The hydrographic institute's experiments group wants an uncrewed survey catamaran from us, four a year. They run sonar lines along the coast and are tired of keeping a crew out all day. They'll open the boats up and change them between trials, so a damaged hull or drive must come off without rewiring.

It carries 50 kg of payload, on the middle deck or slung between the hulls. Their sonar cradle bolts up from below with four M8 on a rectangle 445 mm fore and aft by 400 mm across. Top speed is 5 knots, and it should cover 100 km in a day at 3 knots. When the sonar needs quiet, they want two silent hours with the whole boat drawing 2.2 kW. Keep to 48 V, because their spares are 48 V, and let it charge from 230 V on the quay. It must stop from a button on board and by radio. For the trailer, stay under 4.5 m long and 2.4 m wide. Draught is 0.7 m at most. Their crane takes 400 kg with the payload on, by a four-leg sling with 1 t hooks (EN 1677-2 size 6). It lives outdoors in salt water, and somebody will kneel on the middle deck at the quay, so allow 500 N there.

Aim for €45,000 a boat to build, without their sonar. Remember what we are: a small metalworking and machining shop. We have no laminating room and nobody who laminates, and at four boats a year we can't pay for tooling that needs hundreds.

**Design reasoning**

## What a day at sea asks for

100 km at 3 knots (5.6 km/h) takes 18 hours. Two silent hours at 2.2 kW take 4.4 kWh. These two figures set the power plant, and the 400 kg crane limit sets how heavy it may be.

I carry 260 kg as the design mass with a full tank. Adding up the groups gives nearer 300 kg, an estimate until the first boat is weighed, so I check lifting and flotation at 350 kg with payload.

Three loads size the parts under water, in a turn at 5 knots, and the lugs:

- Rudder hard over in the propeller's race: ½ × 1,025 × 3.3² × 0.056 m² × 1.25 ≈ 390 N.
- Fin: ½ × 1,025 × 2.57² × 0.0975 m² × 0.8 ≈ 264 N.
- Lifting lug: 2,050 N, which is 2.4 times one leg's even share of 350 kg.

## Choices weighed

| Question | Taken | Dropped, and why |
|---|---|---|
| Energy | 2 kW petrol generator, 25 litre portable tank, two 48 V 50 Ah batteries | Batteries alone: at 1 kW average, 18 kWh needs eight at 22 kg. The laden boat reaches about 440 kg. |
| Hull skin | 6 mm ASA, vacuum-formed | Glass laminate: nobody here can lay it. Welded aluminium: long watertight seams on eight hulls a year, against the cost aim. |
| Steering | Fixed pods, each with a rudder behind it | Thrust difference alone: one dead pod leaves no balanced steering. Turning pods: the motor cable would twist and a large seal would turn. |
| Joining the hulls | Bolted welded tube frame | Bridge deck moulded in one with the hulls: a far larger plug, and a damaged hull could not be unbolted. |

## Two hulls from the same two plugs

Port and starboard hulls are identical, so one shell plug and one deck plug serve all eight hulls. Each hull is 4,000 mm long and 344 mm wide. The parting line is at the widest point, with 3° of draft each way and rounded edges, because formed sheet needs both. Up to that seam a hull displaces about 0.071 m² × 4 m × 0.7 = 0.20 m³. The pair carries about 400 kg in salt water, so at 350 kg the boat floats a little below the seam.

ASA grows more than aluminium. Over the 1,550 mm between the frames, 30 K makes a difference of 1,550 × 72×10⁻⁶ × 30 = 3.3 mm, or 1.7 mm at each foot. The deck's holes therefore clear the foot spacers by 2 mm all round, and the skin meets the bulkheads and backing plates through 2 mm lines of elastic polyurethane.

## Keeping the hulls upright under the frame

The rudder's 390 N acts 0.574 m below the deck, which gives 224 N m of roll at the aft foot. Four M10 bolts run through metal spacers into a backing plate, so they do not squeeze the plastic. A web under that plate is bolted to a 9 mm bulkhead and takes the moment in shear.

The cross beams are 50 × 50 × 4 mm tube. Of some 190 kg on the frame, about 110 kg bears on the aft beam. Even if all of that sat on the inner stringers, the beam sees 540 N × 0.645 m + 224 N m = 572 N m. Over about 10,100 mm³ that is 57 MPa, against about 105 MPa beside a weld in 6061. That is calm water: waves that twist the hulls against each other, and fatigue at the welds, must be worked out before release. Two rails and two stringers, 30 × 30 × 2 mm, span the 1,550 mm. With 160 kg spread evenly over the four, each sees about 40 MPa; if the stringers carried it alone, they would see about 80 MPa.

Two bearers stand 445 mm apart, with M8 rivet nuts 400 mm apart, to meet the sonar cradle.

## Pods and propellers

Each pod holds a 48 V motor of 7 N m, 14 N m peak, driving a 260 mm propeller directly. At 1,200 rpm that is 0.88 kW. The 160 mm pitch advances 3.2 m/s, so 5 knots (2.57 m/s) leaves 20% slip.

A full 315 N pull at standstill needs about 315 × 0.16 / 2π = 8 N m. That is above the continuous rating and within the peak, so hard towing is for short spells. The fore ball bearing takes thrust ahead, the aft one thrust astern.

The 36 × 3 mm stem sees 315 N × 0.221 m = 70 N m where it enters the hull, or 29 MPa.

## Rudders and fins

Taken at mid-chord, 35 mm behind the stock, the rudder load asks for 14 N m. A 10 N m worm gearmotor through 18:54 teeth gives about 28 N m after losses, at 20°/s. The worm holds the angle without a brake. Travel is ±35°, with hard stops at 38°.

The 20 mm stainless stock bends with 390 N × 0.192 m = 75 N m at the lower bush, which is 95 MPa. Each fin hangs on two 16 × 3 mm stainless tubes: 264 N × 0.174 m shared evenly by two gives 67 MPa; all of it on one would be 135 MPa.

## Petrol in a closed housing

The generator stands under a sheet housing, and its engine air enters through a cowl on the tower, about 1 m above the sea. A vapour detector runs the fan for four minutes before the generator may start. At its free flow of 545 m³/h the fan moves 36 m³ in that time, against about 0.3 m³ of housing. A duct lets the fan draw from the floor, where vapour lies. Fan, charger and switches share that air, so each must be ignition-protected to ISO 8846. Every stop closes the fuel valve.

## Pieces and how they are made

| Family | Material | Process | What it asks of the shape |
|---|---|---|---|
| Hull shell, deck | ASA | Vacuum forming | Draft, round edges |
| Bulkheads, floors | Plywood | Laser, sealed | Flat; floors tenoned |
| Fin and rudder halves | ASA | Routing | Flat middle plane |
| Pads, cowls, sensor cap | PA12 | Powder printing | Free curves without tooling |
| Covers, housing, tower | Aluminium 5052 | Laser, brake, welding | Flat facets, straight bends |
| Frame | Aluminium 6061 | Sawing, welding | Box tube |
| Pod cases | Aluminium 6061 | Turning | Round, O-ring spigots |
| Propeller shafts, rudder stocks | Stainless 316 | Turning | Stepped bar |
| Rudder wheel | Phosphor bronze | Hobbing | Plain spur teeth |

Motors, batteries, generator, charger, cameras, lights and seals are bought.

## Cables that unplug

Every cable leaving a hull's battery room has a keyed plug on the aft bulkhead, and power and control have a second plug on deck. A hull comes off with two deck plugs and eight foot bolts. A pod comes off with one plug and its stem bolt. Ideal diodes are to stop one battery from feeding a fault in the other hull; they aren't in the model yet, and must leave the charger a way in.

## Building and servicing

1. Build the bulkheads and inwales into a skeleton, bed it in the shell, and fit tubes, pods and steering gear.
2. Bond on the deck, then hang the fins.
3. Bolt on the welded frame and rivet the centre deck down.
4. Fit racks, generator, housing and exhaust.
5. Bolt on the tower, then fit its sensor head, computer and radio, and the aerials on the frame. Fit the fuel tank last.

Batteries, pumps and steering gear come out through the deck hatches.

## Against the brief

| Target | Verdict |
|---|---|
| Four a year | Not shown: two forming plugs serve it, but the shop hours per boat must be added up |
| 50 kg, on deck or slung | To be tested with a proof load; 40 MPa in the rails if the load spreads evenly, 80 MPa in the stringers if they carry it alone |
| Cradle pattern | Met, 445 × 400 mm |
| 5 knots | To be tested |
| 100 km a day | To be tested; the charger gives 48 V × 30 A = 1.4 kW |
| Two silent hours at 2.2 kW | To be tested; rated capacity gives 4.8 kWh / 2.2 kW = 2.2 h, with little in hand: it takes 92% of the charge, before losses and ageing. If aged batteries can't give that, they must be larger |
| 48 V, 230 V charging | Met: 48 V batteries and motors; 4.8 kWh / 1.4 kW = 3.4 h at full current |
| Stop by button and radio | Met: two buttons and a radio channel open the drive contactors |
| 4.5 × 2.4 m | Met, 4.0 × 2.14 m |
| Draught 0.7 m | Met, 0.60 m with the sea at the seam |
| 400 kg on the crane | Met by estimate, 350 kg; weigh the first boat |
| 1 t hooks | Met, 32 mm eyes; lugs to be proof-loaded |
| 500 N on the deck | To be tested; behind the tank, the largest bay between the stringers is 415 × 480 mm. On one stringer alone, at the fore deck beam, 500 N × 0.535 × 1.015 / 1.55 = 175 N m makes about 128 MPa with the spread load, over the 105 beside that weld. Show that the bearers share it, or deepen the stringers |
| Salt water | To be tested; stainless, paint, anodising, and an anode on each pod |
| Hull or drive off without rewiring | Met |
| €45,000 | Not costed, and a parts and labour sum is due before release; shared plugs, flat laser-cut pieces and a stock generator serve it |

Three more weak spots stay open. The group weights run above my 260 kg design mass, so the frame's sums must be redone with weighed groups. The bow rooms drain aft through limbers, so a holed bow relies on the battery room's pump; those limbers need valves. Replacing the generator means drawing the cables from their glands and lifting the housing off; plugs could replace the glands, and the institute has yet to say whether the lifting suits it.

design.py (build123d, millimetres) builds the pieces and their assembly, and ends with product, the parts list, where each made piece names the folder of its shop programs. Part 1 of 6:

FILE: design.py
"""An uncrewed survey catamaran: two hulls with a pod and a rudder each, a tube frame, a generator housing and a sensor tower."""

import math
from functools import cache

from build123d import *


# x runs aft from the stems, y to starboard, z up from the tips of fins and skegs
SIDES = (-1, 1)  # port, starboard
BOND, FIT_UP = 0.2, 0.1  # a line of rigid glue, and the gap at a weld
GLUE_LINE, COVE = 2, 8  # a line of elastic glue, which takes up the formings' 0.8 a side and their growth in the sun, and its fillet
GASKET_T, GASKET_SET, RUBBER_T = 3, 2, 2  # closed-cell foam as cut and as squeezed; solid rubber
CLEARANCE = {3: 3.4, 4: 4.5, 5: 5.5, 6: 6.6, 8: 9, 10: 11}  # ISO 273
CLINCH_HOLE, CLINCH_D, CLINCH_H = {4: 5.4, 5: 6.4, 6: 8.7}, {4: 7.9, 5: 8.7, 6: 11}, {4: 2, 5: 2, 6: 4}  # self-clinching nuts
CLOSE_HOLE, RIVET_HOLE = 6.1, 4.9  # for an M6 bolt in shear, and for a 4.8 blind rivet
BIG_GLAND, SMALL_GLAND = 20, 16  # M20 x 1.5 and M16 x 1.5
BIG_SOCKET, SMALL_SOCKET, SOCKET_TAIL, SOCKET_COLLAR, SOCKET_NOSE = 25, 16, 14, 4, 12  # panel threads M25 x 1.5 and M16 x 1.5
PLUGS, ELBOW = {BIG_SOCKET: (20, 32, 74), SMALL_SOCKET: (12, 20, 54)}, 42  # coupling thread, ring and length; the reach of an angled plug

# Hull, with z from the seam between shell and deck
HULL_L, HULL_Y, SEAM_Z = 4000, 900, 600
STATIONS = (0, 1000, 2000, 3000, 4000)
BREADTH = (28, 136, 170, 161, 80)  # half breadth at the seam; the stem is blunter than a laminated one
DEPTH = (155, 226, 262, 227, 132)
KEEL_R = (19, 100, 142, 136, 66)
SKIN, DRAFT = 6, 3
DECK_H = 195
SHEER = ((-20, 161, 0), (850, DECK_H, 5000), (3600, DECK_H, 1000), (3960, 153, 60), (4020, 112, 0))  # x, height, blend radius
STEM_R, TRANSOM_R, DECK_EDGE_R = 18.5, 30, 17  # formed sheet needs round edges
FORE_X, AFT_X = 1345, 2895  # the cross frames
BULKHEADS, BREATHER_D, LIMBER_D, WEEP_D = {600: 6, FORE_X: 9, AFT_X: 9, 3720: 6}, 5, 40, 18  # x and thickness
BULKHEAD_X = tuple(BULKHEADS)
LIMBERS = {BULKHEAD_X[0]: WEEP_D, FORE_X: WEEP_D, BULKHEAD_X[-1]: LIMBER_D}  # half rounds on the keel; a holed bow lets 9 litres a minute aft, to a pump that lifts 30
INSPECTION_Z, INSPECTION_D = -30, 112  # a port in the fore frame's bulkhead, reached from the battery's hatch
INWALE_X, INWALE_W, INWALE_T = (120, 3050, 3960), 8, 25  # of the skin's own plastic; with a hook at each end they back the whole seam
FOOT_L, FOOT_W, FOOT_T, BACKING_T = 150, 120, 8, 12
FOOT_BOLTS = [(x, y) for x in (-55, 55) for y in (-42, 42)]
SPACER_D = 20  # round each foot bolt, so that it clamps metal and leaves the deck unsqueezed
WEB, WEB_T, WEB_WELD, WEB_BOLTS = (220, 80), 4, 4, [(s * 92, -z) for s in SIDES for z in (24, 62)]  # it leads the foot's 224 N m of roll into the bulkhead's face
BACKING_Z = DECK_H - SKIN - GLUE_LINE - BACKING_T
HATCH_X, HATCH = (1930, 2425), (370, 240)
GLAND_COVER_X, SERVICE_X, SERVICE = 3150, 3440, (190, 170)
LAP, COVER_T, RING_T, RING_SLOT = 25, 3, 8, 13
HATCH_SCREWS = [(x, s * 108) for x in (-168, -56, 56, 168) for s in SIDES] + [(s * 173, 0) for s in SIDES]
SERVICE_SCREWS = [(x, s * 73) for x in (-78, 0, 78) for s in SIDES]
DECK_SOCKETS, DECK_VENT = ((-10, -25), (28, 15)), (-52, -30)
SERVICE_LOOP_Z = -55  # the deck sockets' leads hang down to here, so that the gland cover lies behind its opening while their plugs are mated
TREADS, TREAD_W, TREAD_PITCH = ((885, 370), (1435, 285), (2625, 180)), 24, 72  # start and length of each group
SOLE_Z, SOLE, SOLE_T, CHOCK, CHOCK_PLAY = -175, (360, 220), 9, (120, 60), 0.5
BATTERY, STRAP_X, STRAP_W, STRAP_T = (300, 165, 270), (-50, 50), 38, 1.5
FLOOR_X = [HATCH_X[0] + s * ((BATTERY[0] + SOLE_T) / 2 + CHOCK_PLAY) for s in SIDES]
BATTERY_Z = SOLE_Z + SOLE_T + RUBBER_T
PUMPS, SWITCH_AFT, PUMP_EARS = ((2297, -235), (3112, -194)), 45, 38  # x and z in battery room and steering room, each under a cover
OUTLETS, OUTLET_D, DRAIN_Z, DRAIN_D = ((2177, 60), (3010, 112)), 22, -95, 20
TRAY_X, TRAY_T, TRAY_Z = (-75, 170), 5, INWALE_T / 2 + GLUE_LINE  # from the middle of the aft hatch; it leaves the way down to the pump open
TRAY_UNITS = {"Pod controller": (15, -64, (150, 85, 40)), "Drive contactor": (-20, 10, (70, 45, 60)), "Battery fuse": (-25, 66, (80, 50, 34)),
              "Pump converter": (70, 122, (84, 40, 22))}  # x, y, size
UNIT_FOOT, UNIT_EAR, LID_T = 3, 6, 4
STEERING_BOX_AT, STEERING_BOX, STEERING_BOX_FLOOR, STEERING_GLAND_H = (92, 37), (130, 110, 75), 3, 56
STEERING_BOX_SCREWS = [(a * 58, b * 48) for a in SIDES for b in SIDES]
STEERING_WAYS = {(1, 0): ("motor", "encoder", "control"), (0, 1): ("standby", "fore pump", "aft pump"), (0, -1): ("contactor", "throttle")}  # the glands of each wall
STEERING_BOARD, STOP_BOARD, BOARD_T, BOARD_HOLE_IN, BOARD_LIFT = (100, 80), (120, 80), 1.6, 5, 8
STEERING_PLUGS = {"standby": (-40.5, 26.5), "fore pump": (-14, 29), "aft pump": (14, 29), "contactor": (-14, -29), "throttle": (14, -29),
                  "motor": (30, -28), "encoder": (30, 0), "control": (30, 28)}  # each under its gland's cable
STOP_PLUGS = {"guard": (-42, 29), "supply": (-16, 29), "radio": (16, 29), "tower": (48, 24), "generator": (-47, 16), "fuel valve": (-47, -8), "aft button": (-39, -30),
              "side button": (-14, -30), "port": (45, -24), "starboard": (45, 8)}
SOCKET_PITCH, SOCKET_Z, GLAND_PLATE_T = 46, 60, 6  # on the aft face of the aft frame's bulkhead, a hand's reach from the gland cover
SOCKET_ROW = {"pod": BIG_SOCKET, "motor": SMALL_SOCKET, "encoder": SMALL_SOCKET, "control": SMALL_SOCKET, "aft pump": SMALL_SOCKET, "power": BIG_SOCKET}
SOCKET_X, SOCKET_Y = AFT_X + BULKHEADS[AFT_X] / 2 + GLAND_PLATE_T, {name: (k - (len(SOCKET_ROW) - 1) / 2) * SOCKET_PITCH for k, name in enumerate(SOCKET_ROW)}

# Fin and rudder: rows of height, leading edge, trailing edge, half thickness
FOIL_LAND = 2
FIN = ((-215, 955, 1312, 15), (-312, 960, 1312, 15), (-SEAM_Z, 984, 1116, 8))
FIN_STOCK_X, FIN_STOCK_D, FIN_STOCK_WALL, FIN_STOCK_L, FIN_TAP, FIN_SOCKET_Z = (1025, 1105), 16, 3, 580, 28, -195  # tapped M12 at the top
FIN_TUBE_D, FIN_TUBE_WALL, FIN_TUBE_Z = 19, 1.3, (-215, DECK_H + RUBBER_T)  # the stocks bear in these at keel and deck; each bolt clamps its washer to the stock, and no plastic
RUDDER_X, RUDDER_ROOT, RUDDER_RISE, RUDDER_RANGE, RUDDER_STOP = 3560, -187, 11, 35, 38
RUDDER = ((RUDDER_ROOT + RUDDER_RISE, -38, 108, 14), (-570, -38, 108, 14))
STOCK_D, STOCK_Z, ARM_Z, ARM_D, ARM_X = 20, (-420, 70), (-240, -380), 6, (-16, 44)
RUDDER_TUBE_D, RUDDER_TUBE_Z, RUDDER_PAD_Z = 40, (-184, 26), -140
BUSH_D, BUSH_L, BUSH_FLANGE, STOCK_SEAL, SEAL_W, SEAL_PLAY = 28, 25, 2, 35, 7, 0.5  # seal 20 x 35 x 7
MODULE, WHEEL_TEETH, PINION_TEETH, BACKLASH = 2, 54, 18, 0.15
GEAR_Z, GEAR_W, GEAR_H, GEAR_PIN_Z, WHEEL_HUB, PINION_HUB = 28, 12, 26, 19, 40, 28
KEY, KEY_L, KEY_SEAT, KEYWAY_R = 4, 20, 2.5, 7.8  # DIN 6885 A 4 x 4 x 20 in a 12 shaft
PINION_X = RUDDER_X - MODULE * (WHEEL_TEETH + PINION_TEETH) / 2
GEAR_TOP = GEAR_Z + GEAR_H  # both gears have their hubs down and their teeth close under the motor
STOP_PIN_R, STOP_PIN_D, STOP_PIN_L = 38, 16, 45
SHELF_X, SHELF_T, PILLAR_H, MOTOR_PLATE_T = (3172, 3640), 6, 45, 5
MOTOR_PLATE_Z = TRAY_Z + SHELF_T + PILLAR_H
GEARMOTOR_Z, GEARMOTOR_H, GEARMOTOR_PILOT = MOTOR_PLATE_Z + MOTOR_PLATE_T, 46, 22
ENCODER_Z = GEARMOTOR_Z + GEARMOTOR_H
PILLARS = [(x, s * 44) for x in (3458, 3500) for s in SIDES]  # under the service cover
GEARMOTOR_SHAFT, GEARMOTOR_SCREWS = 12, [(x, y) for x in (-22, 22) for y in (-22, 22)]
PLATE_BUSH, PLATE_BUSH_FLANGE = (15, 17, 12), (23, 1)  # on the stock's head; it sets the gears' centre distance
ENCODER_D, ENCODER_H, ENCODER_BORE, ENCODER_HUB, ENCODER_SET_Z = 38, (6, 34), 8, 20, 38.5  # on the motor's second shaft end, which turns 228 degrees from stop to stop
ENCODER_SCREWS, ENCODER_EAR_T = [(0, s * 23) for s in SIDES], 1  # its spring coupling, on a circle of 46

# Pod, with z aft along the shaft from the stem and y up
POD_X, POD_Z, POD_D = 3220, -435, 96
STEM_D, STEM_WALL, STEM_SOCKET, STEM_FOOT, STEM_TOP, STEM_PIN_Y, STEM_BOLT_Z = 36, 3, 36.1, -8, 110, 5, 45
STEM_SINK, STEM_PIN_D, POTTING_H = 7.5, 6, 50
TRUNK_D, TRUNK_BORE, TRUNK_Z, POD_PAD_Z = 45, 36.15, (-214, 70), -170
TRUNK_GROOVE_Z, TRUNK_GROOVE_D = -200, 40  # O-ring 36 x 2.5
NOSE_Z, NOSE_FLAT, NOSE_R, BARREL_Z, TAIL_Z, TAIL_D = -78, 32, 70, (26, 162), 199, 62
SPIGOT_D, SPIGOT_L, CASE_SCREW_IN, O_RING_IN = 86, 24, 7, 19  # O-rings 82 x 2.5
MOUTH_D, MOUTH_L, MOUTH_RAMP = 88, 12, 3  # the barrel is wider than the O-rings where its screw holes break in
O_RING_CORD, GROOVE_D, GROOVE_W = 2.5, 82, 3.15
CASE_SCREW_ANGLES, SADDLE_ANGLES, SADDLE_Z = (45, 135, 225, 315), (236, 304), (30, 158)
STATOR_D, STATOR_Z, STATOR_BORE, ROTOR_BORE, AIR_GAP, WINDING = 85, (60, 130), 63, 51, 0.6, 5.5
FORE_BEARING, FORE_BEARING_Z = (12, 28, 8), 32  # 6001
AFT_BEARING, AFT_BEARING_Z = (17, 35, 10), BARREL_Z[1] - SPIGOT_L  # 6003
SHAFT_D, SEAL_LAND, SHAFT_SEAL, END_PLAY, HUB_PIN_Z, PIN_D = 19, 15, 26, 0.3, 52, 4  # seals 15 x 26 x 7 with grease between them, on a plunge-ground land that the bearing clears
PROP_SEAT, PROP_Z, PROP_PIN_Z, SHAFT_END = 12, (203, 244), 206, 259
PROP_PITCH = 160
BLADE = ((20, 40, 14), (45, 50, 11), (70, 56, 8), (95, 54, 5.5), (115, 42, 4), (126, 24, 3), (130, 8, 2))  # radius, chord, thickness
CABLE_WAY_Y, CABLE_WAY_D, WELL_D, WELL_Y = -25, 16, 28, -34
CABLE_BUSH_L = 12  # it shuts the cable way against the resin
POD_CABLE_D, POD_CABLE_AHEAD, CABLE_BEND = 10, 9, 3.5  # the last in diameters

# Frame: box sections as width, height, wall
CROSS_WALL, ARCH_WALL = 4, 2  # the cross beams carry the platform between the hulls, and the arch only the aerials and the aft stay
BEAM, HEADER, BEARER, RAIL, STAY, BRACE = (50, 50, 3), (60, 60, 2), (30, 50, 2), (30, 30, 2), (25, 25, 2), (20, 20, 2)
PLUG_GRIP = 0.15  # of a soft plug in its tube
BEAM_Z = SEAM_Z + DECK_H + FOOT_T
RAIL_Z = BEAM_Z + BEAM[1]
RAIL_TOP = RAIL_Z + RAIL[1]
RAIL_X, RAIL_Y, STRINGER_Y, BEARER_X = (320, 3790), 500, 255, (1880, 2325)
FORE_TOP, KNEE_Z, KNEE, ARCH_RISE = 1235, 1115, 45, 240
ARCH_Y, ARCH_Z = HULL_Y - ARCH_RISE * math.tan(math.radians(KNEE)), KNEE_Z + ARCH_RISE
BRACKET_Y, FORE_BAR, AFT_BAR = 170, (1020, FORE_TOP - 20), (3180, ARCH_Z + 5)  # x and z of the brackets' cross bars
BRACE_POST_H, BRACE_Z, VENT_D, VENT_AT = 150, 975, 4, 0.4
LUG_Y, LUG_T, LUG_W, LUG_EYE, LUG_EYE_R, LUG_HOLE = 570, 10, 100, 95, 34, 32  # for the 1 t hooks of the crane's slings, EN 1677-2 size 6
PLATFORM_X, PLATFORM_T = (FORE_X + BEAM[0] / 2 + 8, AFT_X + BEAM[0] / 2), 3
PLATFORM_Z = RAIL_TOP + PLATFORM_T
RIVET_X = (1420, 1770, 2120, 2470, 2820)
DECK_BEAM_X, DECK_BEAM_RIVET_Y = (*BEARER_X, 2690), 125  # between the stringers, under the free deck and the generator's feet
PLATFORM_RIVETS = [*((x, s * y) for x in RIVET_X for y in (RAIL_Y, STRINGER_Y) for s in SIDES), *((x, s * DECK_BEAM_RIVET_Y) for x in DECK_BEAM_X for s in SIDES)]
PAYLOAD_Y, RIVET_NUT_HOLE = 200, 11  # four M8 nuts in the bearers' undersides take the sonar's cradle between the hulls
TIE_Z, TIE_ALONG, TIE, TIE_REACH = 1010, (60, 280), (4.8, 1.3), 50  # cable ties on the aft posts and up the legs
AERIAL_POST_D, AERIAL_POST_H, AERIAL_MOUNT_H, WHIP_Y, WHIP_L, GNSS_Y = 25.4, 100, 115, -130, 1380, 130
AERIAL_PITCH, AERIAL_THREAD = 1.814, 25  # marine aerial mount, 1 inch - 14
TANK_X, TANK, TANK_WINDOW = 1622, (320, 450, 275), (200, 320)  # the deck is open under the tank

# Housing, by its inner skin
HOUSING_T, HOUSING_FLANGE_T, TOWER_Z, TOWER_BASE_T = 2.5, 3, 1510, 4  # the tower's base plate lies on its roof
HOUSING_Z, SHOULDER_Z, ROOF_Z = PLATFORM_Z + GASKET_SET + HOUSING_FLANGE_T, 1385, TOWER_Z - TOWER_BASE_T - HOUSING_T
HOUSING_HALF, ROOF_HALF, PROW_HALF = 322, 257, 50
PROW_X, BROW_X, CREASE_X, BACK_X = 2000, 2208, 2360, 2865
HOUSING_SCREWS = [(x, s * y) for x, y in ((2070, 80), (2240, 208), (2420, 302), (2620, 302), (2820, 302), (2843, 110)) for s in SIDES]  # from below
PANEL_T, PANEL_SCREW_IN = 2, 12
DOOR = ((2380, 934), (2622, 934), (2622, 1254), (2380, 1254))
PORTHOLE = ((2665, 1228), (2848, 1228), (2848, 1366), (2665, 1366))
ENGINE_DOOR = ((2380, 895), (2848, 895), (2848, 1380), (2380, 1380))  # the starboard side's one door
FAN_AT, FAN, FAN_BORE, FAN_CIRCLE = (-30, 1125), (172, 51), 148, 162  # in line with the generator's hot outlet
FAN_PLATE, FAN_PLATE_T, FAN_WAY = (226, 188), 3, (182, 178)  # under the cowl; fan and shroud come out aft on it
FAN_PLATE_SCREWS = [(a * 103, b * 70) for a in SIDES for b in SIDES]
SHROUD, SHROUD_WALL = (176, 166, 27), 3  # it leads the generator's hot air straight into the fan; the gap round its rim lets the housing's air follow
DUCT_Y, DUCT, DUCT_WALL, DUCT_MOUTH = -65, (SHROUD[2] - SHROUD_WALL, 60), 2, 22  # the fan also draws from the floor, where petrol vapour lies
DUCT_X, DUCT_SCREWS = BACK_X - FAN[1] - SHROUD_WALL - DUCT[0] / 2, [(0, s * (DUCT[1] / 2 + 4)) for s in SIDES]
FLOOR_UNITS = {"Vapour detector": (2480, 205, (100, 56, 40))}  # behind the starboard door
EXTINGUISHER_AT, EXTINGUISHER, EXTINGUISHER_OFF, EXTINGUISHER_SCREWS = (110, 1440), (51, 110), 36, [(s * 35, 0) for s in SIDES]  # high on the back wall
COWL, COWL_FLANGE, COWL_FLANGE_T = (280, 210, 70), 20, 4
EXHAUST_AT, EXHAUST_D, EXHAUST_WALL, EXHAUST_R, LAGGING_T = (95, 965), 24, 1.5, 50, 5
RISER_X, RISER_TOP, RISER_DROP = 3005, 1290, 60  # a swan neck behind the aft posts, its crown 0.7 m above the sea and its mouth down
EXHAUST_WAY, EXHAUST_PLATE, EXHAUST_PLATE_T, WALL_GASKET_SET = 72, 96, 4, 2.5  # the pipe's plate shuts the wall on a silicone gasket
EXHAUST_X, EXHAUST_PLATE_SCREWS = BACK_X + WALL_GASKET_SET, [(a * 38, b * 38) for a in SIDES for b in SIDES]
EXHAUST_FLANGE, EXHAUST_BOLT_Y, EXHAUST_GASKET_T, BELLOWS = (64, 34, 6), 23, 1.5, (21, 32, 75)  # bore, outside and length: it lets the generator shake
GENERATOR_X, GENERATOR, MOUNT = 2525, (510, 290, 425), (30, 20)
GENERATOR_FEET = [(GENERATOR_X + x, s * 110) for x in (-150, 200) for s in SIDES]
SCUPPER_X, SCUPPER_D = (2180, 2790), 20  # open to water, spilt petrol and its vapour; a ball floats up and shuts each against the sea
RACK_Y, RACK_FOOT, RACK_T, RACK_SCREW_Y = 160, 84, 3, (22, 66)
RACK_X, RACK = (2589, 2713), ((458, 470), (210, 455))  # port, and starboard aft of the generator's service cover
RACK_SCREW_X, GUSSET_IN, GUSSET_H = ((-190, 0, 190), (-60, 60)), 6, 345
CHARGER, CHARGER_Z, CHARGER_SCREWS = (180, 300, 85), 1100, [(x, y) for x in (-70, 70) for y in (-165, 165)]
MAINS_UNITS = {"Mains unit": (0, 214, (150, 70, 65))}  # from the middle of the charger
BOX_AT, BOX, BOX_WALL, BOX_BOSS, CHASSIS_T = (2501, 1100), (160, 240, 90), 3, 10, 5  # the distribution box, whose lid comes out through the port door
BOX_SCREWS, CHASSIS_SCREWS, LID_SCREWS = ([(a * x, b * y) for a in SIDES for b in SIDES] for x, y in ((68, 130), (65, 95), (71, 111)))
BOX_UNITS = {"Fuse block": (-10, -10, (110, 44, 32)), "Bus block": (-10, -64, (110, 52, 26))}
RACK_UNITS = {"Converter 24 V": (253, 168, (120, 56, 35)), "Converter 12 V": (253, 226, (120, 56, 35))}  # from the middle of the box, behind the small door
STOP_BOARD_AT, BOX_GLAND_H, BOX_GLAND_PITCH = (0, 56), 62, 32
BOX_WAYS = {(1, 0): ("charger", "starboard power", "port power", "port", "starboard"), (-1, 0): ("12 V in", "24 V in", "side button", "aft button", "fuel valve", "generator"),
            (0, 1): ("guard", "supply", "radio", "tower"), (0, -1): ("to switch", "from switch")}  # the glands of each wall
EARTH_AT, MAIN_SWITCH_Z, RESET_Z = ((2220, -60), (2565, 215)), 1150, 1230  # a stud each for generator and mains unit, on spots masked from the paint
BACK_GLANDS = [(s * y, 1290) for s in SIDES for y in (280, 235)] + [(-60, 1450), (-10, 1450)]  # y, z
LEDGE_GLANDS, FUEL_VALVE_AT, BARB_OFF, BULB = [(2240, y) for y in (-150, -105, 105)], (-5, 235), 26, (38, 150)  # the valve counts across and up the prow
STOP_BUTTON_AT, CHEEK_BUTTON_AT, STOP_BUTTON_D = (278, 1170), (2290, 1300), 22  # aft and to starboard

# Tower, by its inner skin
TOWER_T, SHELF_PLATE_T, TOWER_ROOF_T = 2, 5, 3
HOOD_Z, UPPER_SHELF_Z, TOWER_TOP = 1910, 2230, 2562
TOWER_HALF, TOWER_CREASE = (173, 118), (2480, 2700)  # at the foot and at the top
TOWER_FRONT, TOWER_TAPER, HOOD_FRONT, HOOD_TAPER = (2314, 2414), 0.45, (2337, 2522), 0.3
TOWER_LEAN = math.atan2(TOWER_HALF[0] - TOWER_HALF[1], TOWER_TOP - TOWER_Z)
TOWER_PANELS, TOWER_PANEL_MARGIN = ((35, 375), (435, 1020)), 22  # up the side
TOWER_BOLTS = [(x, s * 148) for x in (2520, 2620, 2720, 2820) for s in SIDES] + [(2380, s * 85) for s in SIDES]
AIR_WAY_X, AIR_WAY = 2625, (400, 200)
TOWER_GLANDS = ((-90, 1560), (-45, 1680), (45, 1605), (0, 1560), (90, 1560))  # y, z
INTAKE, INTAKE_AT, INTAKE_WINDOW = (180, 270, 160), (2706, 205), (150, 228)  # all the engine's air comes in high, under a cowl on the starboard panel
FILTER = (172, 250, 25)  # in the cowl; the spray that it catches drains out of the mouth
COMPUTER_X, COMPUTER, DAMPER = 2735, (160, 150, 70), (15, 15)
COMPUTER_FEET = [(COMPUTER_X + x, s * 55) for x in (-72, 72) for s in SIDES]
SHELF_UNITS = {"Radio router": (2757, -45, (110, 85, 38)), "Navigation unit": (2757, 55, (90, 60, 30))}
LOOKOUT_X, LOOKOUT_Z, LOOKOUT_HALF, LENS_Z, LENS_D = 2285, (1535, 1710), 65, 1657, 44
LOOKOUT_SCREWS, LOOKOUT_WAY = [(s * 56, v) for s in SIDES for v in (50, 180)], 152  # up the tower's face
GROMMET = (25, 19, 31)  # hole, bore, flange

# Sensor head
CAP_PLATE_X, CAP_PLATE_HALF, CAP_PLATE_T = (2554, 2895), 125, 15
CAP_PLATE_Z = TOWER_TOP + TOWER_ROOF_T
CAP_Z = CAP_PLATE_Z + CAP_PLATE_T
CAP_X, CAP_HALF, CAP_TOP, CAP_WALL, GUARD_Z = (2620, 2842), 100, 2685, 3, 2642
CAP_SCREWS, CAP_WAY = [(x, s * 80) for x in (2690, 2825) for s in SIDES], (2740, 90)
LAMP_X, LAMP_WAY, BEACON_AT, CAP_GLAND_Y, CAP_GLAND_Z = 2582, 32, (2720, -62), 44, 2612
SIDE_LIGHT_X, SIDE_LIGHT_Z, LIGHT, LIGHT_LIP = 2776, 2620, (54, 56), 5
MAST_X, MAST_D, MAST_Z, TOPMAST_D, TOPMAST_Z, MAST_WALL = 2752, 48, (2625, 2915), 28, (2885, 3050), 2
CAP_RIB_X, CAP_RIB_T, CAP_RIB_Z = 2670, 5, 2635  # ribs round the mast's socket
SPREADER_Z, SPREADER, REDUCER_CAP = 2779, (147, 60, 12), 10
WIND_X, WIND_ARM_Z, CUP_Z, CUP_R, VANE_Z = 2602, 3035, 2970, 57, 3072
CAMERA_X, CAMERA_Z, BALL_Z, BALL_R = 2604, 2712, 96, 34  # with z from the camera's foot from here on
CAMERA_FOOT_R, CAMERA_FOOT_H, CAMERA_SCREW_Y, CHEEK_Y, BALL_SEAM_Y, CAMERA_LENS_D = 40, 54, 30, -17, 14, 20
CAMERA_SPINDLE, TILT_RANGE, TILT_PEG_R, TILT_PEG_D = 16, 90, 20, 4

UP = (Align.CENTER, Align.CENTER, Align.MIN)
CUT = Mode.SUBTRACT


# Features that many pieces share

def spot(at, way):
    return Plane(at, z_dir=way).location


def radial(angle, r=1):
    return Vector(r * math.cos(math.radians(angle)), r * math.sin(math.radians(angle)))


def rod(at, way, d, length, mode=Mode.ADD):
    with Locations(spot(at, way)):
        Cylinder(d / 2, length, align=UP, mode=mode)


def bore(at, way, d, depth):
    rod(at, way, d, depth, CUT)


def block(x, y, z, mode=Mode.ADD):
    with Locations((sum(x) / 2, sum(y) / 2, sum(z) / 2)):
        Box(x[1] - x[0], y[1] - y[0], z[1] - z[0], mode=mode)


def holes(points, d):
    with Locations(*points):
        Circle(d / 2, mode=CUT)


def symmetric(half):
    """An outline from the points of its starboard half."""
    return [*half, *((p[0], -p[1], *p[2:]) for p in reversed(half))]


def rounded(points, radius):
    with BuildSketch() as shape:
        with BuildLine():
            FilletPolyline(*points, radius=radius, close=True)
        make_face()
    face = shape.face()
    return face if face.normal_at().Z > 0 else -face


def chamfered(profile):
    """A turned outline of (r, z) or (r, z, chamfer) as plain corners."""
    out = []
    for k, (r, z, *size) in enumerate(profile):
        for other in (profile[k - 1], profile[(k + 1) % len(profile)]) if size else ():
            way = Vector(other[0] - r, other[1] - z).normalized() * size[0]
            out.append((r + way.X, z + way.Y))
        out += [] if size else [(r, z)]
    return out


def section(profile):
    with BuildSketch(Plane.XZ) as half:
        with BuildLine():
            Polyline(*chamfered(profile), close=True)
        make_face()
    return half.sketch


def turned(profile):
    with BuildPart() as piece:
        revolve(section(profile), Axis.Z)
    return piece.part


def ring(inner, outer, height):
    return turned([(inner / 2, 0), (outer / 2, 0), (outer / 2, height), (inner / 2, height)])


def hexagon(across, z, height):
    with BuildSketch(Plane.XY.offset(z)) as six:
        RegularPolygon(across / 2, 6, major_radius=False)
    return Solid.extrude(six.face(), (0, 0, height))


def folded(facets, t, inside):
    """Sheet on the outside of flat facets, bent at a radius of t wherever two of them share an edge."""
    corners = [[Vector(p) for p in facet] for facet in facets]
    faces = [Face(Wire.make_polygon(c)) for c in corners]
    normals = [f.normal_at() * math.copysign(1, f.normal_at().dot(f.center() - Vector(inside))) for f in faces]
    bends = []
    for i, j in zip(range(len(faces) - 1), range(1, len(faces))):
        a, b = [p for p in corners[i] if any((p - q).length < 1e-6 for q in corners[j])]
        along, angle = normals[i].cross(normals[j]).normalized(), normals[i].get_angle(normals[j])
        spans = []
        for k, inward in ((i, normals[i].cross(along)), (j, along.cross(normals[j]))):
            tangent = Plane(a + inward * t * math.tan(math.radians(angle / 2)), z_dir=inward)
            faces[k] = faces[k].split(tangent)
            spans.append(sorted((Vector(v) for v in faces[k].vertices() if abs(tangent.to_local_coords(Vector(v)).Z) < 1e-4), key=along.dot))
        low, high = max(along.dot(s[0]) for s in spans), min(along.dot(s[-1]) for s in spans)
        p, q = (spans[0][0] + along * (end - along.dot(spans[0][0])) for end in (low, high))
        cut = Face(Wire.make_polygon([p, q, q + normals[i] * t, p + normals[i] * t]))
        bends.append(Solid.revolve(cut, angle, Axis(p - normals[i] * t, along)))
    return bends[0].fuse(*bends[1:], *(Solid.extrude(f, n * t) for f, n in zip(faces, normals))).clean()


# Hull

def faired(x, offsets):
    """The fair curve through the offsets at the stations."""
    return sum(v * math.prod((x - b) / (a - b) for b in STATIONS if b != a) for a, v in zip(STATIONS, offsets))


def half_breadth(x, wall=0, z=0):
    return faired(x, BREADTH) - wall / math.cos(math.radians(DRAFT)) - z * math.tan(math.radians(DRAFT))


def bottom_section(x, wall, past=0):
    """Across the hull below the seam: a large arc down each side into the round of the keel."""
    w, d, r, lean = faired(x, BREADTH), faired(x, DEPTH), faired(x, KEEL_R), radial(DRAFT)
    big = (w * w + (d - r) ** 2 - r * r) / (2 * (w * lean.X - (d - r) * lean.Y - r))
    centre, big = Vector(w - big * lean.X, big * lean.Y), big - wall
    top = Vector(centre.X + math.sqrt(big ** 2 - (centre.Y - past) ** 2), past)
    bilge = centre + (Vector(0, r - d) - centre).normalized() * big
    middle = centre + (top + bilge - centre * 2).normalized() * big
    port = [(-p.X, p.Y) for p in (bilge, middle, top)]
    with BuildSketch() as shape:
        with BuildLine():
            ThreePointArc(*port[::-1])
            ThreePointArc(port[0], (0, wall - d), bilge)
            ThreePointArc(bilge, middle, top)
            Line(top, port[2])
        make_face()
    return shape.face()


@cache
def shell_form(wall, past=0):
    with BuildPart() as form:
        loft([Plane.YZ.offset(x) * bottom_section(x, wall, past) for x in (-1, *range(400, HULL_L, 400), HULL_L + 1)])
        lean = radial(DRAFT)
        for x, way, r in ((wall, 1, STEM_R), (HULL_L - wall, -1, TRANSOM_R)):
            split(bisect_by=Plane((x, 0, 0), z_dir=(way * lean.X, 0, lean.Y)))
            end = form.faces().filter_by(GeomType.PLANE).sort_by(Axis.X)[0 if way > 0 else -1]
            fillet([e for e in end.edges() if e.center().Z < -1], r - wall)
    return form.part


@cache
def deck_form(wall, past=0, eased=0):
    with BuildPart() as form:
        for z in (-past, DECK_H + 1):
            end = wall + z * math.tan(math.radians(DRAFT))
            with BuildSketch(Plane.XY.offset(z)):
                with BuildLine():
                    sides = [Spline([(x, s * half_breadth(x, wall, z)) for x in (end, *range(400, HULL_L, 400), HULL_L - end)]) for s in SIDES]
                    for k in (0, 1):
                        Line(sides[0] @ k, sides[1] @ k)
                make_face()
        loft(ruled=True)
        uprights = [e for e in form.edges() if 1 < e.center().Z < DECK_H]
        fillet([e for e in uprights if e.center().X < HULL_L / 2], STEM_R - wall + eased)
        fillet([e for e in form.edges() if 1 < e.center().Z < DECK_H and e.center().X > HULL_L / 2], TRANSOM_R - wall)
        with BuildSketch(Plane.XZ) as sheer:
            Polygon((SHEER[0][0], -60), (SHEER[-1][0], -60), *((x, z) for x, z, _ in reversed(SHEER)), align=None)
            for x, _, r in SHEER[1:-1]:
                fillet(sheer.vertices().sort_by(lambda v: abs(v.X - x))[0], r)
            if wall:
                offset(amount=-wall, kind=Kind.INTERSECTION)
        extrude(amount=200, both=True, mode=Mode.INTERSECT)
        tops = [f for f in form.faces() if f.normal_at().Z > 0.5]
        rim = [e for f in tops for e in f.edges() if sum(e in g.edges() for g in tops) == 1]
        fillet(rim, DECK_EDGE_R - wall + eased)
    return form.part


OPENINGS = [*((x, HATCH, HATCH_SCREWS) for x in HATCH_X), *((x, SERVICE, SERVICE_SCREWS) for x in (GLAND_COVER_X, SERVICE_X))]
COVER_SCREWS = [(x + u, v) for x, _, screws in OPENINGS for u, v in screws]
FRAME_BOLTS = [(x + u, v) for x in (FORE_X, AFT_X) for u, v in FOOT_BOLTS]
DECK_HOLES = [*((p, CLEARANCE[5]) for p in COVER_SCREWS), *((p, SPACER_D + 2 * GLUE_LINE) for p in FRAME_BOLTS), *((p, OUTLET_D + 0.5) for p in OUTLETS),
              *(((x, 0), FIN_TUBE_D + 2 * GLUE_LINE) for x in FIN_STOCK_X)]
KEEL_HOLES = [*((x, FIN_STOCK_D + 2) for x in FIN_STOCK_X), (POD_X, TRUNK_D + 0.5), (RUDDER_X, RUDDER_TUBE_D + 0.5)]
DRAIN = Plane((HULL_L + DRAIN_Z * math.tan(math.radians(DRAFT)), 0, DRAIN_Z), z_dir=(radial(DRAFT).X, 0, -radial(DRAFT).Y))


def opening(size):
    return RectangleRounded(size[0] - 2 * LAP, size[1] - 2 * LAP, 15)


def make_hull_shell():
    with BuildPart() as shell:
        add(shell_form(0))
        add(shell_form(SKIN, 1), mode=CUT)
        split(bisect_by=Plane.XY.offset(-GLUE_LINE / 2), keep=Keep.BOTTOM)
        with BuildSketch(Plane.XY.offset(-100)):
            for x, d in KEEL_HOLES:
                with Locations((x, 0)):
                    Circle(d / 2)
        extrude(amount=-200, mode=CUT)
        bore(DRAIN.origin + DRAIN.z_dir, -DRAIN.z_dir, DRAIN_D + 0.5, 2 * SKIN)
    return shell.part


def make_hull_deck():
    with BuildPart() as deck:
        add(deck_form(0))
        add(deck_form(SKIN, 1), mode=CUT)
        split(bisect_by=Plane.XY.offset(GLUE_LINE / 2))
        with BuildSketch(Plane.XY.offset(DECK_H)):
            for x, size, _ in OPENINGS:
                with Locations((x, 0)):
                    opening(size)
            for at, d in DECK_HOLES:
                with Locations(at):
                    Circle(d / 2)
        extrude(amount=2 * SKIN, both=True, mode=CUT)
    return deck.part


def narrow_face(x, t):
    return min(x - t / 2, x + t / 2, key=lambda at: faired(at, BREADTH) + faired(at, DEPTH))


def hull_section(x, wall):
    """Across shell and deck, so far inside their skin."""
    (x0, z0, _), (x1, z1, _) = next(pair for pair in zip(SHEER, SHEER[1:]) if pair[1][0] > x)
    top = z0 + (z1 - z0) * (x - x0) / (x1 - x0) - wall
    with BuildSketch() as shape:
        add(bottom_section(x, wall))
        Polygon(*((s * half_breadth(x, wall, z), z) for s, z in ((-1, 0), (1, 0), (1, top), (-1, top))), align=None)
        fillet(shape.vertices().group_by(Axis.Y)[-1], DECK_EDGE_R - wall + 1)
    return shape.face()


def inwale_line(x, inset=0):
    """Half the breadth over the inwales, less an inset."""
    return half_breadth(x, SKIN + GLUE_LINE + inset, INWALE_T / 4)


def limber(x):
    return 0, SKIN - faired(x, DEPTH)


def bulkhead_outline(x):
    at = narrow_face(x, BULKHEADS[x])
    with BuildSketch() as outline:
        add(hull_section(at, SKIN + GLUE_LINE))
        with Locations(*((s * inwale_line(at), GLUE_LINE / 2) for s in SIDES)):  # each inwale lies on the floor of its notch, and the bead takes up its stock's thickness
            Rectangle(2 * (INWALE_W + 1), INWALE_T + BOND + GLUE_LINE, mode=CUT)
        if x in (FORE_X, AFT_X):
            with Locations((0, BACKING_Z - WEB_WELD)):
                Rectangle(FOOT_W + 2 * GLUE_LINE, 2 * BACKING_T, align=(Align.CENTER, Align.MIN), mode=CUT)
        if x in LIMBERS:  # the bow drains aft and the stern forward, each to a pump and its float; ashore, the stern also drains by its bung
            holes([limber(x)], LIMBERS[x] + 2 * GLUE_LINE)
    return outline.face()


def make_bulkhead(x):
    with BuildPart() as bulkhead:
        with BuildSketch():
            add(bulkhead_outline(x))
            holes([(0, BACKING_Z - WEB[1] / 2)], BREATHER_D)  # every room breathes through the deck vent
            if x in (FORE_X, AFT_X):
                holes([(y, BACKING_Z + z) for y, z in WEB_BOLTS], 8.2)
            if x == FORE_X:
                holes([(0, INSPECTION_Z)], INSPECTION_D + 1)
            if x == AFT_X:
                for name, d in SOCKET_ROW.items():
                    holes([(SOCKET_Y[name], SOCKET_Z)], d + 3)
        extrude(amount=BULKHEADS[x], dir=(0, 0, 1))
    return bulkhead.part


def make_bow_bulkhead():
    return make_bulkhead(BULKHEAD_X[0])


def make_fore_bulkhead():
    return make_bulkhead(FORE_X)


def make_aft_bulkhead():
    return make_bulkhead(AFT_X)


def make_stern_bulkhead():
    return make_bulkhead(BULKHEAD_X[-1])


def make_inwale(start, end, arcs=6, high=INWALE_T):
    xs = [start + (end - start) * k / (2 * arcs) for k in range(2 * arcs + 1)]
    edges = [[(x, inwale_line(x, inset)) for x in xs] for inset in (0, INWALE_W)]
    with BuildPart() as inwale:
        with BuildSketch():
            with BuildLine():
                for edge in edges:
                    for k in range(0, 2 * arcs, 2):
                        ThreePointArc(*edge[k:k + 3])
                for k in (0, -1):
                    Line(edges[0][k], edges[1][k])
            make_face()
        extrude(amount=high, dir=(0, 0, 1))
    return inwale.part


def make_fore_inwale():
    return make_inwale(INWALE_X[0], INWALE_X[1] - BOND)


def make_hook(end, start, r):
    """It backs the seam from the inwales round the stem or the transom; r: the round of the skin there."""
    way = math.copysign(1, start - end)
    tip = end + way * (SKIN + GLUE_LINE + INWALE_T / 4 * math.tan(math.radians(DRAFT)))
    with BuildPart() as hook:
        with BuildSketch() as plan:
            Polygon(*symmetric([(x, inwale_line(x)) for x in sorted((tip, start - way * FIT_UP), reverse=True)]), align=None)
            fillet([v for v in plan.vertices() if abs(v.X - tip) < 1], r - SKIN - GLUE_LINE)
        extrude(amount=INWALE_T, dir=(0, 0, 1))
    return hook.part


def make_breasthook():
    return make_hook(0, INWALE_X[0], STEM_R)


def make_stern_hook():
    return make_hook(HULL_L, INWALE_X[-1], TRANSOM_R)


def make_aft_inwale():
    return make_inwale(*INWALE_X[1:])


def floor_outline(x):
    with BuildSketch() as outline:
        add(bottom_section(narrow_face(x, SOLE_T), SKIN + GLUE_LINE))
        with Locations((0, SOLE_Z)):
            Rectangle(400, 200, align=(Align.CENTER, Align.MIN), mode=CUT)
        with Locations((0, SOLE_Z)):  # a tenon through the sole, and a chock for the battery's end
            Rectangle(*CHOCK, align=(Align.CENTER, Align.MIN))
        holes([limber(x)], LIMBER_D + 2 * GLUE_LINE)
    return outline.face()


def make_floor(x):
    with BuildPart() as floor:
        extrude(floor_outline(x), SOLE_T, dir=(0, 0, 1))
    return floor.part


def make_fore_floor():
    return make_floor(FLOOR_X[0])


def make_aft_floor():
    return make_floor(FLOOR_X[1])


def coved_ring(x, t):
    """Elastic glue across the hull, about a plywood of thickness t, with a fillet on each side."""
    across = lambda aft, wall: Plane.XY.offset(aft) * hull_section(x + aft, wall)
    with BuildPart() as glue:
        loft([across(s * (t / 2 + COVE), SKIN + BOND) for s in SIDES])
        for s in SIDES:
            loft([across(s * t / 2, SKIN + GLUE_LINE + COVE), across(s * (t / 2 + COVE), SKIN + GLUE_LINE / 2)], mode=CUT)
    return glue.part


def make_bulkhead_bead(x):
    t, reach = BULKHEADS[x], BULKHEADS[x] / 2 + COVE + 1
    with BuildPart() as bead:
        add(coved_ring(x, t))
        for s in SIDES:  # it goes round the inwales
            block(sorted(s * inwale_line(x, inset) for inset in (2, INWALE_W + 4)), (-INWALE_T / 2 - 4, INWALE_T / 2 + 4), (-t / 2 - 4, t / 2 + 4))
            with BuildSketch(Plane.XZ):
                Polygon(*((s * inwale_line(x + a * reach, inset), a * reach) for a, inset in ((-1, -20), (1, -20), (1, INWALE_W + FIT_UP), (-1, INWALE_W + FIT_UP))), align=None)
            extrude(amount=(INWALE_T + BOND) / 2, both=True, mode=CUT)
        extrude(bulkhead_outline(x), t / 2, both=True, mode=CUT)
        if x in LIMBERS:  # it lines the limber, and seals the plywood's edge there
            bore((*limber(x), -reach), (0, 0, 1), LIMBERS[x], 2 * reach)
        if x in (FORE_X, AFT_X):  # and beds the deck on the backing plate
            block((-FOOT_W / 2, FOOT_W / 2), (BACKING_Z, BACKING_Z + BACKING_T), (-reach, reach), CUT)
            extrude(Plane((0, BACKING_Z + BACKING_T, 0), x_dir=(0, 0, 1), z_dir=(0, 1, 0)) * backing_outline(SPACER_D + BOND), GLUE_LINE, dir=(0, 1, 0))
    return bead.part


def make_floor_bead(x):
    with BuildPart() as bead:
        add(coved_ring(x, SOLE_T))
        split(bisect_by=Plane.XZ.offset(-SOLE_Z))
        extrude(floor_outline(x), SOLE_T / 2, both=True, mode=CUT)
        bore((*limber(x), -SOLE_T - COVE), (0, 0, 1), LIMBER_D, 2 * (SOLE_T + COVE))
    return bead.part


def hull_plan(wall, z):
    """Round the hull, so far inside its skin and so far from the seam."""
    end = wall + z * math.tan(math.radians(DRAFT))
    with BuildSketch() as plan:
        with BuildLine():
            sides = [Spline([(x, s * half_breadth(x, wall, z)) for x in (end, *range(200, HULL_L, 200), HULL_L - end)]) for s in SIDES]
            for k in (0, 1):
                Line(sides[0] @ k, sides[1] @ k)
        make_face()
        for k, r in ((0, STEM_R), (-1, TRANSOM_R)):
            fillet(plan.vertices().group_by(Axis.X)[k], r - wall)
    return plan.face()


def make_seam_bead():
    """Elastic glue between the edges of shell and deck, and between both and the inwales behind them."""
    with BuildPart() as bead:
        loft([Pos(0, 0, z) * hull_plan(SKIN + 2 * BOND, abs(z)) for z in (-INWALE_T / 2, 0, INWALE_T / 2)], ruled=True)
        extrude(hull_plan(2 * BOND, 0), GLUE_LINE / 2 - FIT_UP, both=True)
        extrude(hull_plan(SKIN + GLUE_LINE - FIT_UP, INWALE_T / 4), INWALE_T, both=True, mode=CUT)
    return bead.part


def make_bed(xs, origin=0):
    """Elastic glue between an inwale and a plate that lies on it."""
    return make_inwale(origin + xs[0], origin + xs[1], 1, GLUE_LINE)


def make_fin_tube_bead():
    return ring(FIN_TUBE_D + BOND, FIN_TUBE_D + 2 * GLUE_LINE - BOND, SKIN)


def make_battery_sole():
    with BuildPart() as sole:
        with BuildSketch():
            RectangleRounded(*SOLE, 10)
            with Locations(*((x, s * (BATTERY[1] / 2 + 3.5)) for x in STRAP_X for s in SIDES)):
                SlotCenterToCenter(STRAP_W, 8, mode=CUT)
            with Locations(*((x - HATCH_X[0], 0) for x in FLOOR_X)):
                Rectangle(SOLE_T + 2 * BOND, CHOCK[0] + 2 * BOND, mode=CUT)
            RectangleRounded(200, 90, 30, mode=CUT)
        extrude(amount=SOLE_T)
    return sole.part


def make_battery_mat():
    with BuildPart() as mat:
        with BuildSketch():
            RectangleRounded(BATTERY[0], BATTERY[1] - 2, 10)
        extrude(amount=RUBBER_T)
    return mat.part


def bilge_block(start, end, half, top):
    """A pad that is bonded into the bottom of the shell, flat on top."""
    with BuildPart() as pad:
        loft([Plane.YZ.offset(x) * bottom_section(x, SKIN + BOND) for x in (start - 1, (start + end) / 2, end + 1)])
        with BuildSketch(Plane.XY.offset(top)):
            with Locations(((start + end) / 2, 0)):
                RectangleRounded(end - start, 2 * half, 15)
        extrude(amount=-100, mode=Mode.INTERSECT)
    return pad.part


def make_fin_socket():
    with BuildPart() as socket:
        add(bilge_block(FIN_STOCK_X[0] - 45, FIN_STOCK_X[1] + 45, 45, FIN_SOCKET_Z))
        for x in FIN_STOCK_X:
            bore((x, 0, FIN_SOCKET_Z), (0, 0, -1), FIN_STOCK_D + 1, 60)
            bore((x, 0, FIN_TUBE_Z[0]), (0, 0, 1), FIN_TUBE_D + 2 * BOND, 60)
    return socket.part


def make_fin_tube():
    return ring(FIN_TUBE_D - 2 * FIN_TUBE_WALL, FIN_TUBE_D, FIN_TUBE_Z[1] - FIN_TUBE_Z[0])


def make_fin_stock():
    with BuildPart() as stock:
        rod((0, 0, 0), (0, 0, -1), FIN_STOCK_D, FIN_STOCK_L)
        bore((0, 0, 0), (0, 0, -1), FIN_STOCK_D - 2 * FIN_STOCK_WALL, FIN_STOCK_L)
        bore((0, 0, 0), (0, 0, -1), 12, FIN_TAP)
    return stock.part


def make_pod_pad():
    with BuildPart() as pad:
        add(bilge_block(POD_X - 50, POD_X + 50, 45, POD_PAD_Z))
        bore((POD_X, 0, POD_PAD_Z), (0, 0, -1), TRUNK_D + 2 * BOND, 60)
    return pad.part


def make_rudder_pad():
    with BuildPart() as pad:
        add(bilge_block(RUDDER_X - 45, RUDDER_X + 45, 42, RUDDER_PAD_Z))
        bore((RUDDER_X, 0, RUDDER_PAD_Z), (0, 0, -1), RUDDER_TUBE_D + 2 * BOND, 60)
    return pad.part


def pump_screws(x):
    return [(x + aft, s * y) for aft, y in ((0, PUMP_EARS), (SWITCH_AFT, 20)) for s in SIDES]


def pump_pad(x, z):
    with BuildPart() as pad:
        add(bilge_block(x - 35, x + SWITCH_AFT + 12, 47, z))
        for at in pump_screws(x):
            bore((*at, z), (0, 0, -1), 3.4, 30)
    return pad.part


def make_pump_pad():
    return pump_pad(*PUMPS[0])


def make_aft_pump_pad():
    return pump_pad(*PUMPS[1])


def backing_outline(bolt_hole):
    with BuildSketch() as outline:
        RectangleRounded(FOOT_L, FOOT_W, 10)
        holes(FOOT_BOLTS, bolt_hole)
        with GridLocations(86, 0, 2, 1):
            RectangleRounded(42, 50, 12, mode=CUT)
    return outline.face()


def make_backing_plate():
    with BuildPart() as plate:
        extrude(backing_outline(10), BACKING_T, dir=(0, 0, 1))
    return plate.part


def make_backing_web():
    """It is welded under the backing plate, whose underside is y = 0."""
    with BuildPart() as web:
        with BuildSketch():
            with Locations((0, -WEB[1] / 2)):
                RectangleRounded(*WEB, 10)
                SlotOverall(70, 30, mode=CUT)
            holes(WEB_BOLTS, 8.2)
        extrude(amount=WEB_T)
    return web.part


def make_foot_spacer():
    return ring(CLEARANCE[10], SPACER_D, SKIN + GLUE_LINE)


def cover_layer(size, screws, t, d, hollow):
    """One layer of a deck cover: tapped ring, gasket or lid."""
    with BuildPart() as layer:
        with BuildSketch():
            RectangleRounded(*size, 20)
            if hollow:
                RectangleRounded(size[0] - 2 * LAP, size[1] - 2 * LAP, 15, mode=CUT)
            holes(screws, d)
        extrude(amount=t)
    return layer.part

def cover_ring(size, screws):
    """Tapped for the cover's screws, and slotted between them."""
    middle = [(side - LAP) / 2 for side in size]
    with BuildPart() as tapped_ring:
        add(cover_layer(size, screws, RING_T, 5, True))
        with BuildSketch():
            for along, across in ((0, 1), (1, 0)):
                row = sorted({at[along] for at in screws if abs(at[across]) > middle[across] - LAP / 2})
                for a, b in zip(row, row[1:]):
                    with Locations(Rot(0, 0, 90 * along)), Locations(*(((a + b) / 2, s * middle[across]) for s in SIDES)):
                        SlotOverall(b - a - LAP, RING_SLOT)
        extrude(amount=RING_T, mode=CUT)
    return tapped_ring.part


def make_hatch_ring():
    return cover_ring(HATCH, HATCH_SCREWS)


def make_hatch_gasket():
    return cover_layer(HATCH, HATCH_SCREWS, GASKET_T, CLEARANCE[5], True)


def make_hatch_cover():
    return cover_layer(HATCH, HATCH_SCREWS, COVER_T, CLEARANCE[5], False)


def make_service_ring():
    return cover_ring(SERVICE, SERVICE_SCREWS)


def make_service_gasket():
    return cover_layer(SERVICE, SERVICE_SCREWS, GASKET_T, CLEARANCE[5], True)


def make_service_cover():
    return cover_layer(SERVICE, SERVICE_SCREWS, COVER_T, CLEARANCE[5], False)


def make_gland_cover():
    with BuildPart() as cover:
        add(make_service_cover())
        for at, d in (*((at, BIG_SOCKET) for at in DECK_SOCKETS), (DECK_VENT, BIG_GLAND)):
            bore((*at, 0), (0, 0, 1), d + 0.4, COVER_T)
    return cover.part


def make_tread(length):
    with BuildPart() as tread:
        with BuildSketch():
            with Locations((length / 2, 0)):
                RectangleRounded(length, TREAD_W, 5)
        extrude(amount=RUBBER_T)
    return tread.part


def make_fore_tread():
    return make_tread(TREADS[0][1])


def make_fin_tread():
    with BuildPart() as tread:
        add(make_fore_tread())
        for x in FIN_STOCK_X:
            bore((x - TREADS[0][0], 0, 0), (0, 0, 1), FIN_TUBE_D + 0.5, RUBBER_T)
    return tread.part


def make_middle_tread():
    return make_tread(TREADS[1][1])


def make_aft_tread():
    return make_tread(TREADS[2][1])


def make_gland_plate():
    with BuildPart() as plate:
        with BuildSketch():
            RectangleRounded(len(SOCKET_ROW) * SOCKET_PITCH, SOCKET_PITCH, 10)
            for name, d in SOCKET_ROW.items():
                holes([(SOCKET_Y[name], 0)], d)
        extrude(amount=GLAND_PLATE_T)
    return plate.part


def ears(units):
    """The two screws of each electrical unit."""
    return [(x + s * (size[0] / 2 - UNIT_EAR), y) for x, y, size in units.values() for s in SIDES]


def board_posts(size, at=(0, 0)):
    return [(at[0] + a * (size[0] / 2 - BOARD_HOLE_IN), at[1] + b * (size[1] / 2 - BOARD_HOLE_IN)) for a in SIDES for b in SIDES]


def on_inwales(xs, origin=0):
    """The outline of a plate that lies on both inwales."""
    return rounded(symmetric([(x, round(inwale_line(origin + x, 1.5))) for x in xs]), 10)


def make_drive_tray():
    with BuildPart() as tray:
        with BuildSketch():
            add(on_inwales(TRAY_X, HATCH_X[1]))
            holes(ears(TRAY_UNITS), 4)
            with Locations(STEERING_BOX_AT):
                holes(STEERING_BOX_SCREWS, CLEARANCE[4])
                RectangleRounded(90, 70, 15, mode=CUT)
            with Locations((sum(TRAY_X) / 2, -126)):
                SlotOverall(TRAY_X[1] - TRAY_X[0] - 50, 30, mode=CUT)
            with Locations((-18, 122)):
                SlotOverall(76, 38, mode=CUT)
            with Locations(TRAY_UNITS["Pod controller"][:2]):
                RectangleRounded(104, 56, 15, mode=CUT)
        extrude(amount=TRAY_T)
    return tray.part


def make_board(size):
    with BuildPart() as board:
        with BuildSketch():
            RectangleRounded(*size, 3)
            holes(board_posts(size), 3.2)
        extrude(amount=BOARD_T)
    return board.part


def make_steering_board():
    return make_board(STEERING_BOARD)


def make_stop_board():
    return make_board(STOP_BOARD)


# Fin and rudder, each of two halves: x along the chord, y up, z out from the middle plane

def foil_poles(row):
    y, lead, trail, half = row
    return [(lead + (trail - lead) * u, y, FOIL_LAND + (half - FOIL_LAND) * v) for u, v in ((0, 0), (0.08, 1.5), (0.45, 1.15), (1, 0))]


def half_foil(rows):
    with BuildPart() as foil:
        for row in rows:
            plane = Plane.XZ.offset(-row[0])
            with BuildSketch(plane):
                with BuildLine():
                    back = Bezier(*((x, z) for x, _, z in foil_poles(row)))
                    Polyline(back @ 1, (row[2], 0), (row[1], 0), back @ 0)
                make_face()
        loft(ruled=True)
    return foil.part


FIN_GROOVES = [((x, FIN[0][0] + 10), (x, FIN_TUBE_Z[1] - FIN_STOCK_L), FIN_STOCK_D + BOND) for x in FIN_STOCK_X]
RUDDER_GROOVES = [((0, RUDDER_ROOT + 20), (0, STOCK_Z[0]), STOCK_D + BOND), *(((ARM_X[0], z), (ARM_X[1], z), ARM_D + BOND) for z in ARM_Z)]


def groove(start, end, d):
    way = Vector(end) - Vector(start)
    with BuildPart() as cutter:
        with BuildSketch(Plane(Vector(start), x_dir=way, z_dir=(0, 0, 1))):
            with Locations((way.length / 2, 0)):
                SlotCenterToCenter(way.length, d)
            split(bisect_by=Plane.XZ)
        revolve(axis=Axis(Vector(start), way))
    return cutter.part.rotate(Axis(Vector(start), way), 80)


def fin_blank():
    keel = [(x, -faired(x, DEPTH) - FIT_UP) for x in (FIN[0][1] - 10, sum(FIN[0][1:3]) / 2, FIN[0][2] + 10)]
    with BuildPart() as fin:
        add(half_foil(FIN))
        with BuildSketch():
            with BuildLine():
                ThreePointArc(*keel)
                Polyline(keel[2], (keel[2][0], 0), (keel[0][0], 0), keel[0])
            make_face()
        extrude(amount=20, both=True, mode=CUT)
    return fin.part


def make_port_fin_half():
    with BuildPart() as fin:
        add(fin_blank())
        for stock in FIN_GROOVES:
            add(groove(*stock), mode=CUT)
    return fin.part


def make_starboard_fin_half():
    with BuildPart() as fin:
        add(mirror(make_port_fin_half(), Plane.XY, mode=Mode.PRIVATE))
    return fin.part


def rudder_blank():
    top, lead, trail, _ = RUDDER[0]
    with BuildPart() as blade:
        add(half_foil(RUDDER))
        with BuildSketch():  # the root clears the bush and then rises with the keel
            Polygon((lead - 1, RUDDER_ROOT), (RUDDER_TUBE_D / 2 + 5, RUDDER_ROOT), (trail + 1, top - 0.5), (trail + 1, 0), (lead - 1, 0), align=None)
        extrude(amount=20, both=True, mode=CUT)
    return blade.part


def make_port_rudder_half():
    with BuildPart() as blade:
        add(rudder_blank())
        for bar in RUDDER_GROOVES:
            add(groove(*bar), mode=CUT)
    return blade.part


def make_starboard_rudder_half():
    with BuildPart() as blade:
        add(mirror(make_port_rudder_half(), Plane.XY, mode=Mode.PRIVATE))
    return blade.part


# Steering gear

STOCK_HEAD = PLATE_BUSH[0] / 2 - 0.05  # the bush swells when it is warm and damp
STOCK = [(0, STOCK_Z[0]), (STOCK_D / 2, STOCK_Z[0], 1), (STOCK_D / 2, GEAR_TOP + 1, 1.2), (STOCK_HEAD, GEAR_TOP + 1), (STOCK_HEAD, STOCK_Z[1], 0.8), (0, STOCK_Z[1])]
UPPER_BUSH_Z = RUDDER_TUBE_Z[1] - SEAL_W - SEAL_PLAY - BUSH_L
RUDDER_TUBE = [(BUSH_D / 2, RUDDER_TUBE_Z[0], 0.5), (RUDDER_TUBE_D / 2, RUDDER_TUBE_Z[0], 0.5), (RUDDER_TUBE_D / 2, RUDDER_TUBE_Z[1], 0.5), (STOCK_SEAL / 2, RUDDER_TUBE_Z[1], 0.5),
               (STOCK_SEAL / 2, UPPER_BUSH_Z + BUSH_L), (BUSH_D / 2, UPPER_BUSH_Z + BUSH_L, 0.5), (BUSH_D / 2, UPPER_BUSH_Z), (BUSH_D / 2 - 2, UPPER_BUSH_Z),
               (BUSH_D / 2 - 2, RUDDER_TUBE_Z[0] + BUSH_L), (BUSH_D / 2, RUDDER_TUBE_Z[0] + BUSH_L)]
BUSH_BORE, BUSH_FIT = STOCK_D + 0.25, BUSH_D + 0.09  # the bore closes by the press; the blade traps the lower bush, the seal the upper
UPPER_BUSH = [(BUSH_BORE / 2, 0, 0.5), (BUSH_FIT / 2, 0, 0.8), (BUSH_FIT / 2, BUSH_L - 0.5, 0.3), (BUSH_BORE / 2, BUSH_L - 0.5, 0.5)]
LOWER_BUSH = [(BUSH_BORE / 2, -BUSH_FLANGE, 0.5), (RUDDER_TUBE_D / 2 - 2, -BUSH_FLANGE, 0.3), (RUDDER_TUBE_D / 2 - 2, 0), (BUSH_FIT / 2, 0), (BUSH_FIT / 2, BUSH_L - 1, 0.8), (BUSH_BORE / 2, BUSH_L - 1, 0.5)]


def gear_blank(teeth, hub, shaft):
    tip = MODULE * (teeth / 2 + 1)
    return [(shaft / 2 + 0.015, 0, 0.5), (tip, 0), (tip, GEAR_W), (hub / 2, GEAR_W), (hub / 2, GEAR_H, 0.5), (shaft / 2 + 0.015, GEAR_H, 0.5)]


WHEEL, PINION = gear_blank(WHEEL_TEETH, WHEEL_HUB, STOCK_D), gear_blank(PINION_TEETH, PINION_HUB, GEARMOTOR_SHAFT)
WHEEL_HOLES = range(90, 450, 45)  # the first takes the stop pin, the others lighten the wheel


def make_rudder_stock():
    with BuildPart() as stock:
        revolve(section(STOCK), Axis.Z)
        for z in ARM_Z:
            bore((-STOCK_D, 0, z), (1, 0, 0), ARM_D, 2 * STOCK_D)
        bore((-STOCK_D, 0, GEAR_TOP - GEAR_PIN_Z), (1, 0, 0), CLOSE_HOLE, 2 * STOCK_D)
    return stock.part


def make_rudder_tube():
    return turned(RUDDER_TUBE)


def make_upper_bush():
    return turned(UPPER_BUSH)


def make_lower_bush():
    return turned(LOWER_BUSH)


def make_thrust_washer():
    return ring(STOCK_D + 0.6, RUDDER_TUBE_D, GEAR_Z - RUDDER_TUBE_Z[1])


def involute_teeth(teeth):
    """The outline of a 20 degree spur gear with a tooth on +x."""
    pitch, pressure = MODULE * teeth / 2, math.radians(20)
    base, root, tip = pitch * math.cos(pressure), pitch - 1.25 * MODULE, pitch + MODULE + 0.2
    roll = lambda a: math.tan(a) - a
    half = lambda r: math.degrees((math.pi * MODULE / 2 - BACKLASH) / (2 * pitch) + roll(pressure) - roll(math.acos(min(base / r, 1))))
    low, step = max(base, root + 0.35 * MODULE), 360 / teeth
    radii, foot = (low, (low + tip) / 2, tip), half(low) + math.degrees(0.2 * MODULE / root)
    with BuildLine() as tooth:
        for s in SIDES:
            ThreePointArc(*(radial(s * half(r), r) for r in radii))
        Line(radial(-half(tip), tip), radial(half(tip), tip))
        Polyline(radial(half(low), low), radial(half(low), root + 0.2 * MODULE), radial(foot, root),
                 radial(step - foot, root), radial(step - half(low), root + 0.2 * MODULE), radial(step - half(low), low))
    return Face(Wire([edge.rotate(Axis.Z, k * step) for k in range(teeth) for edge in tooth.edges()]))
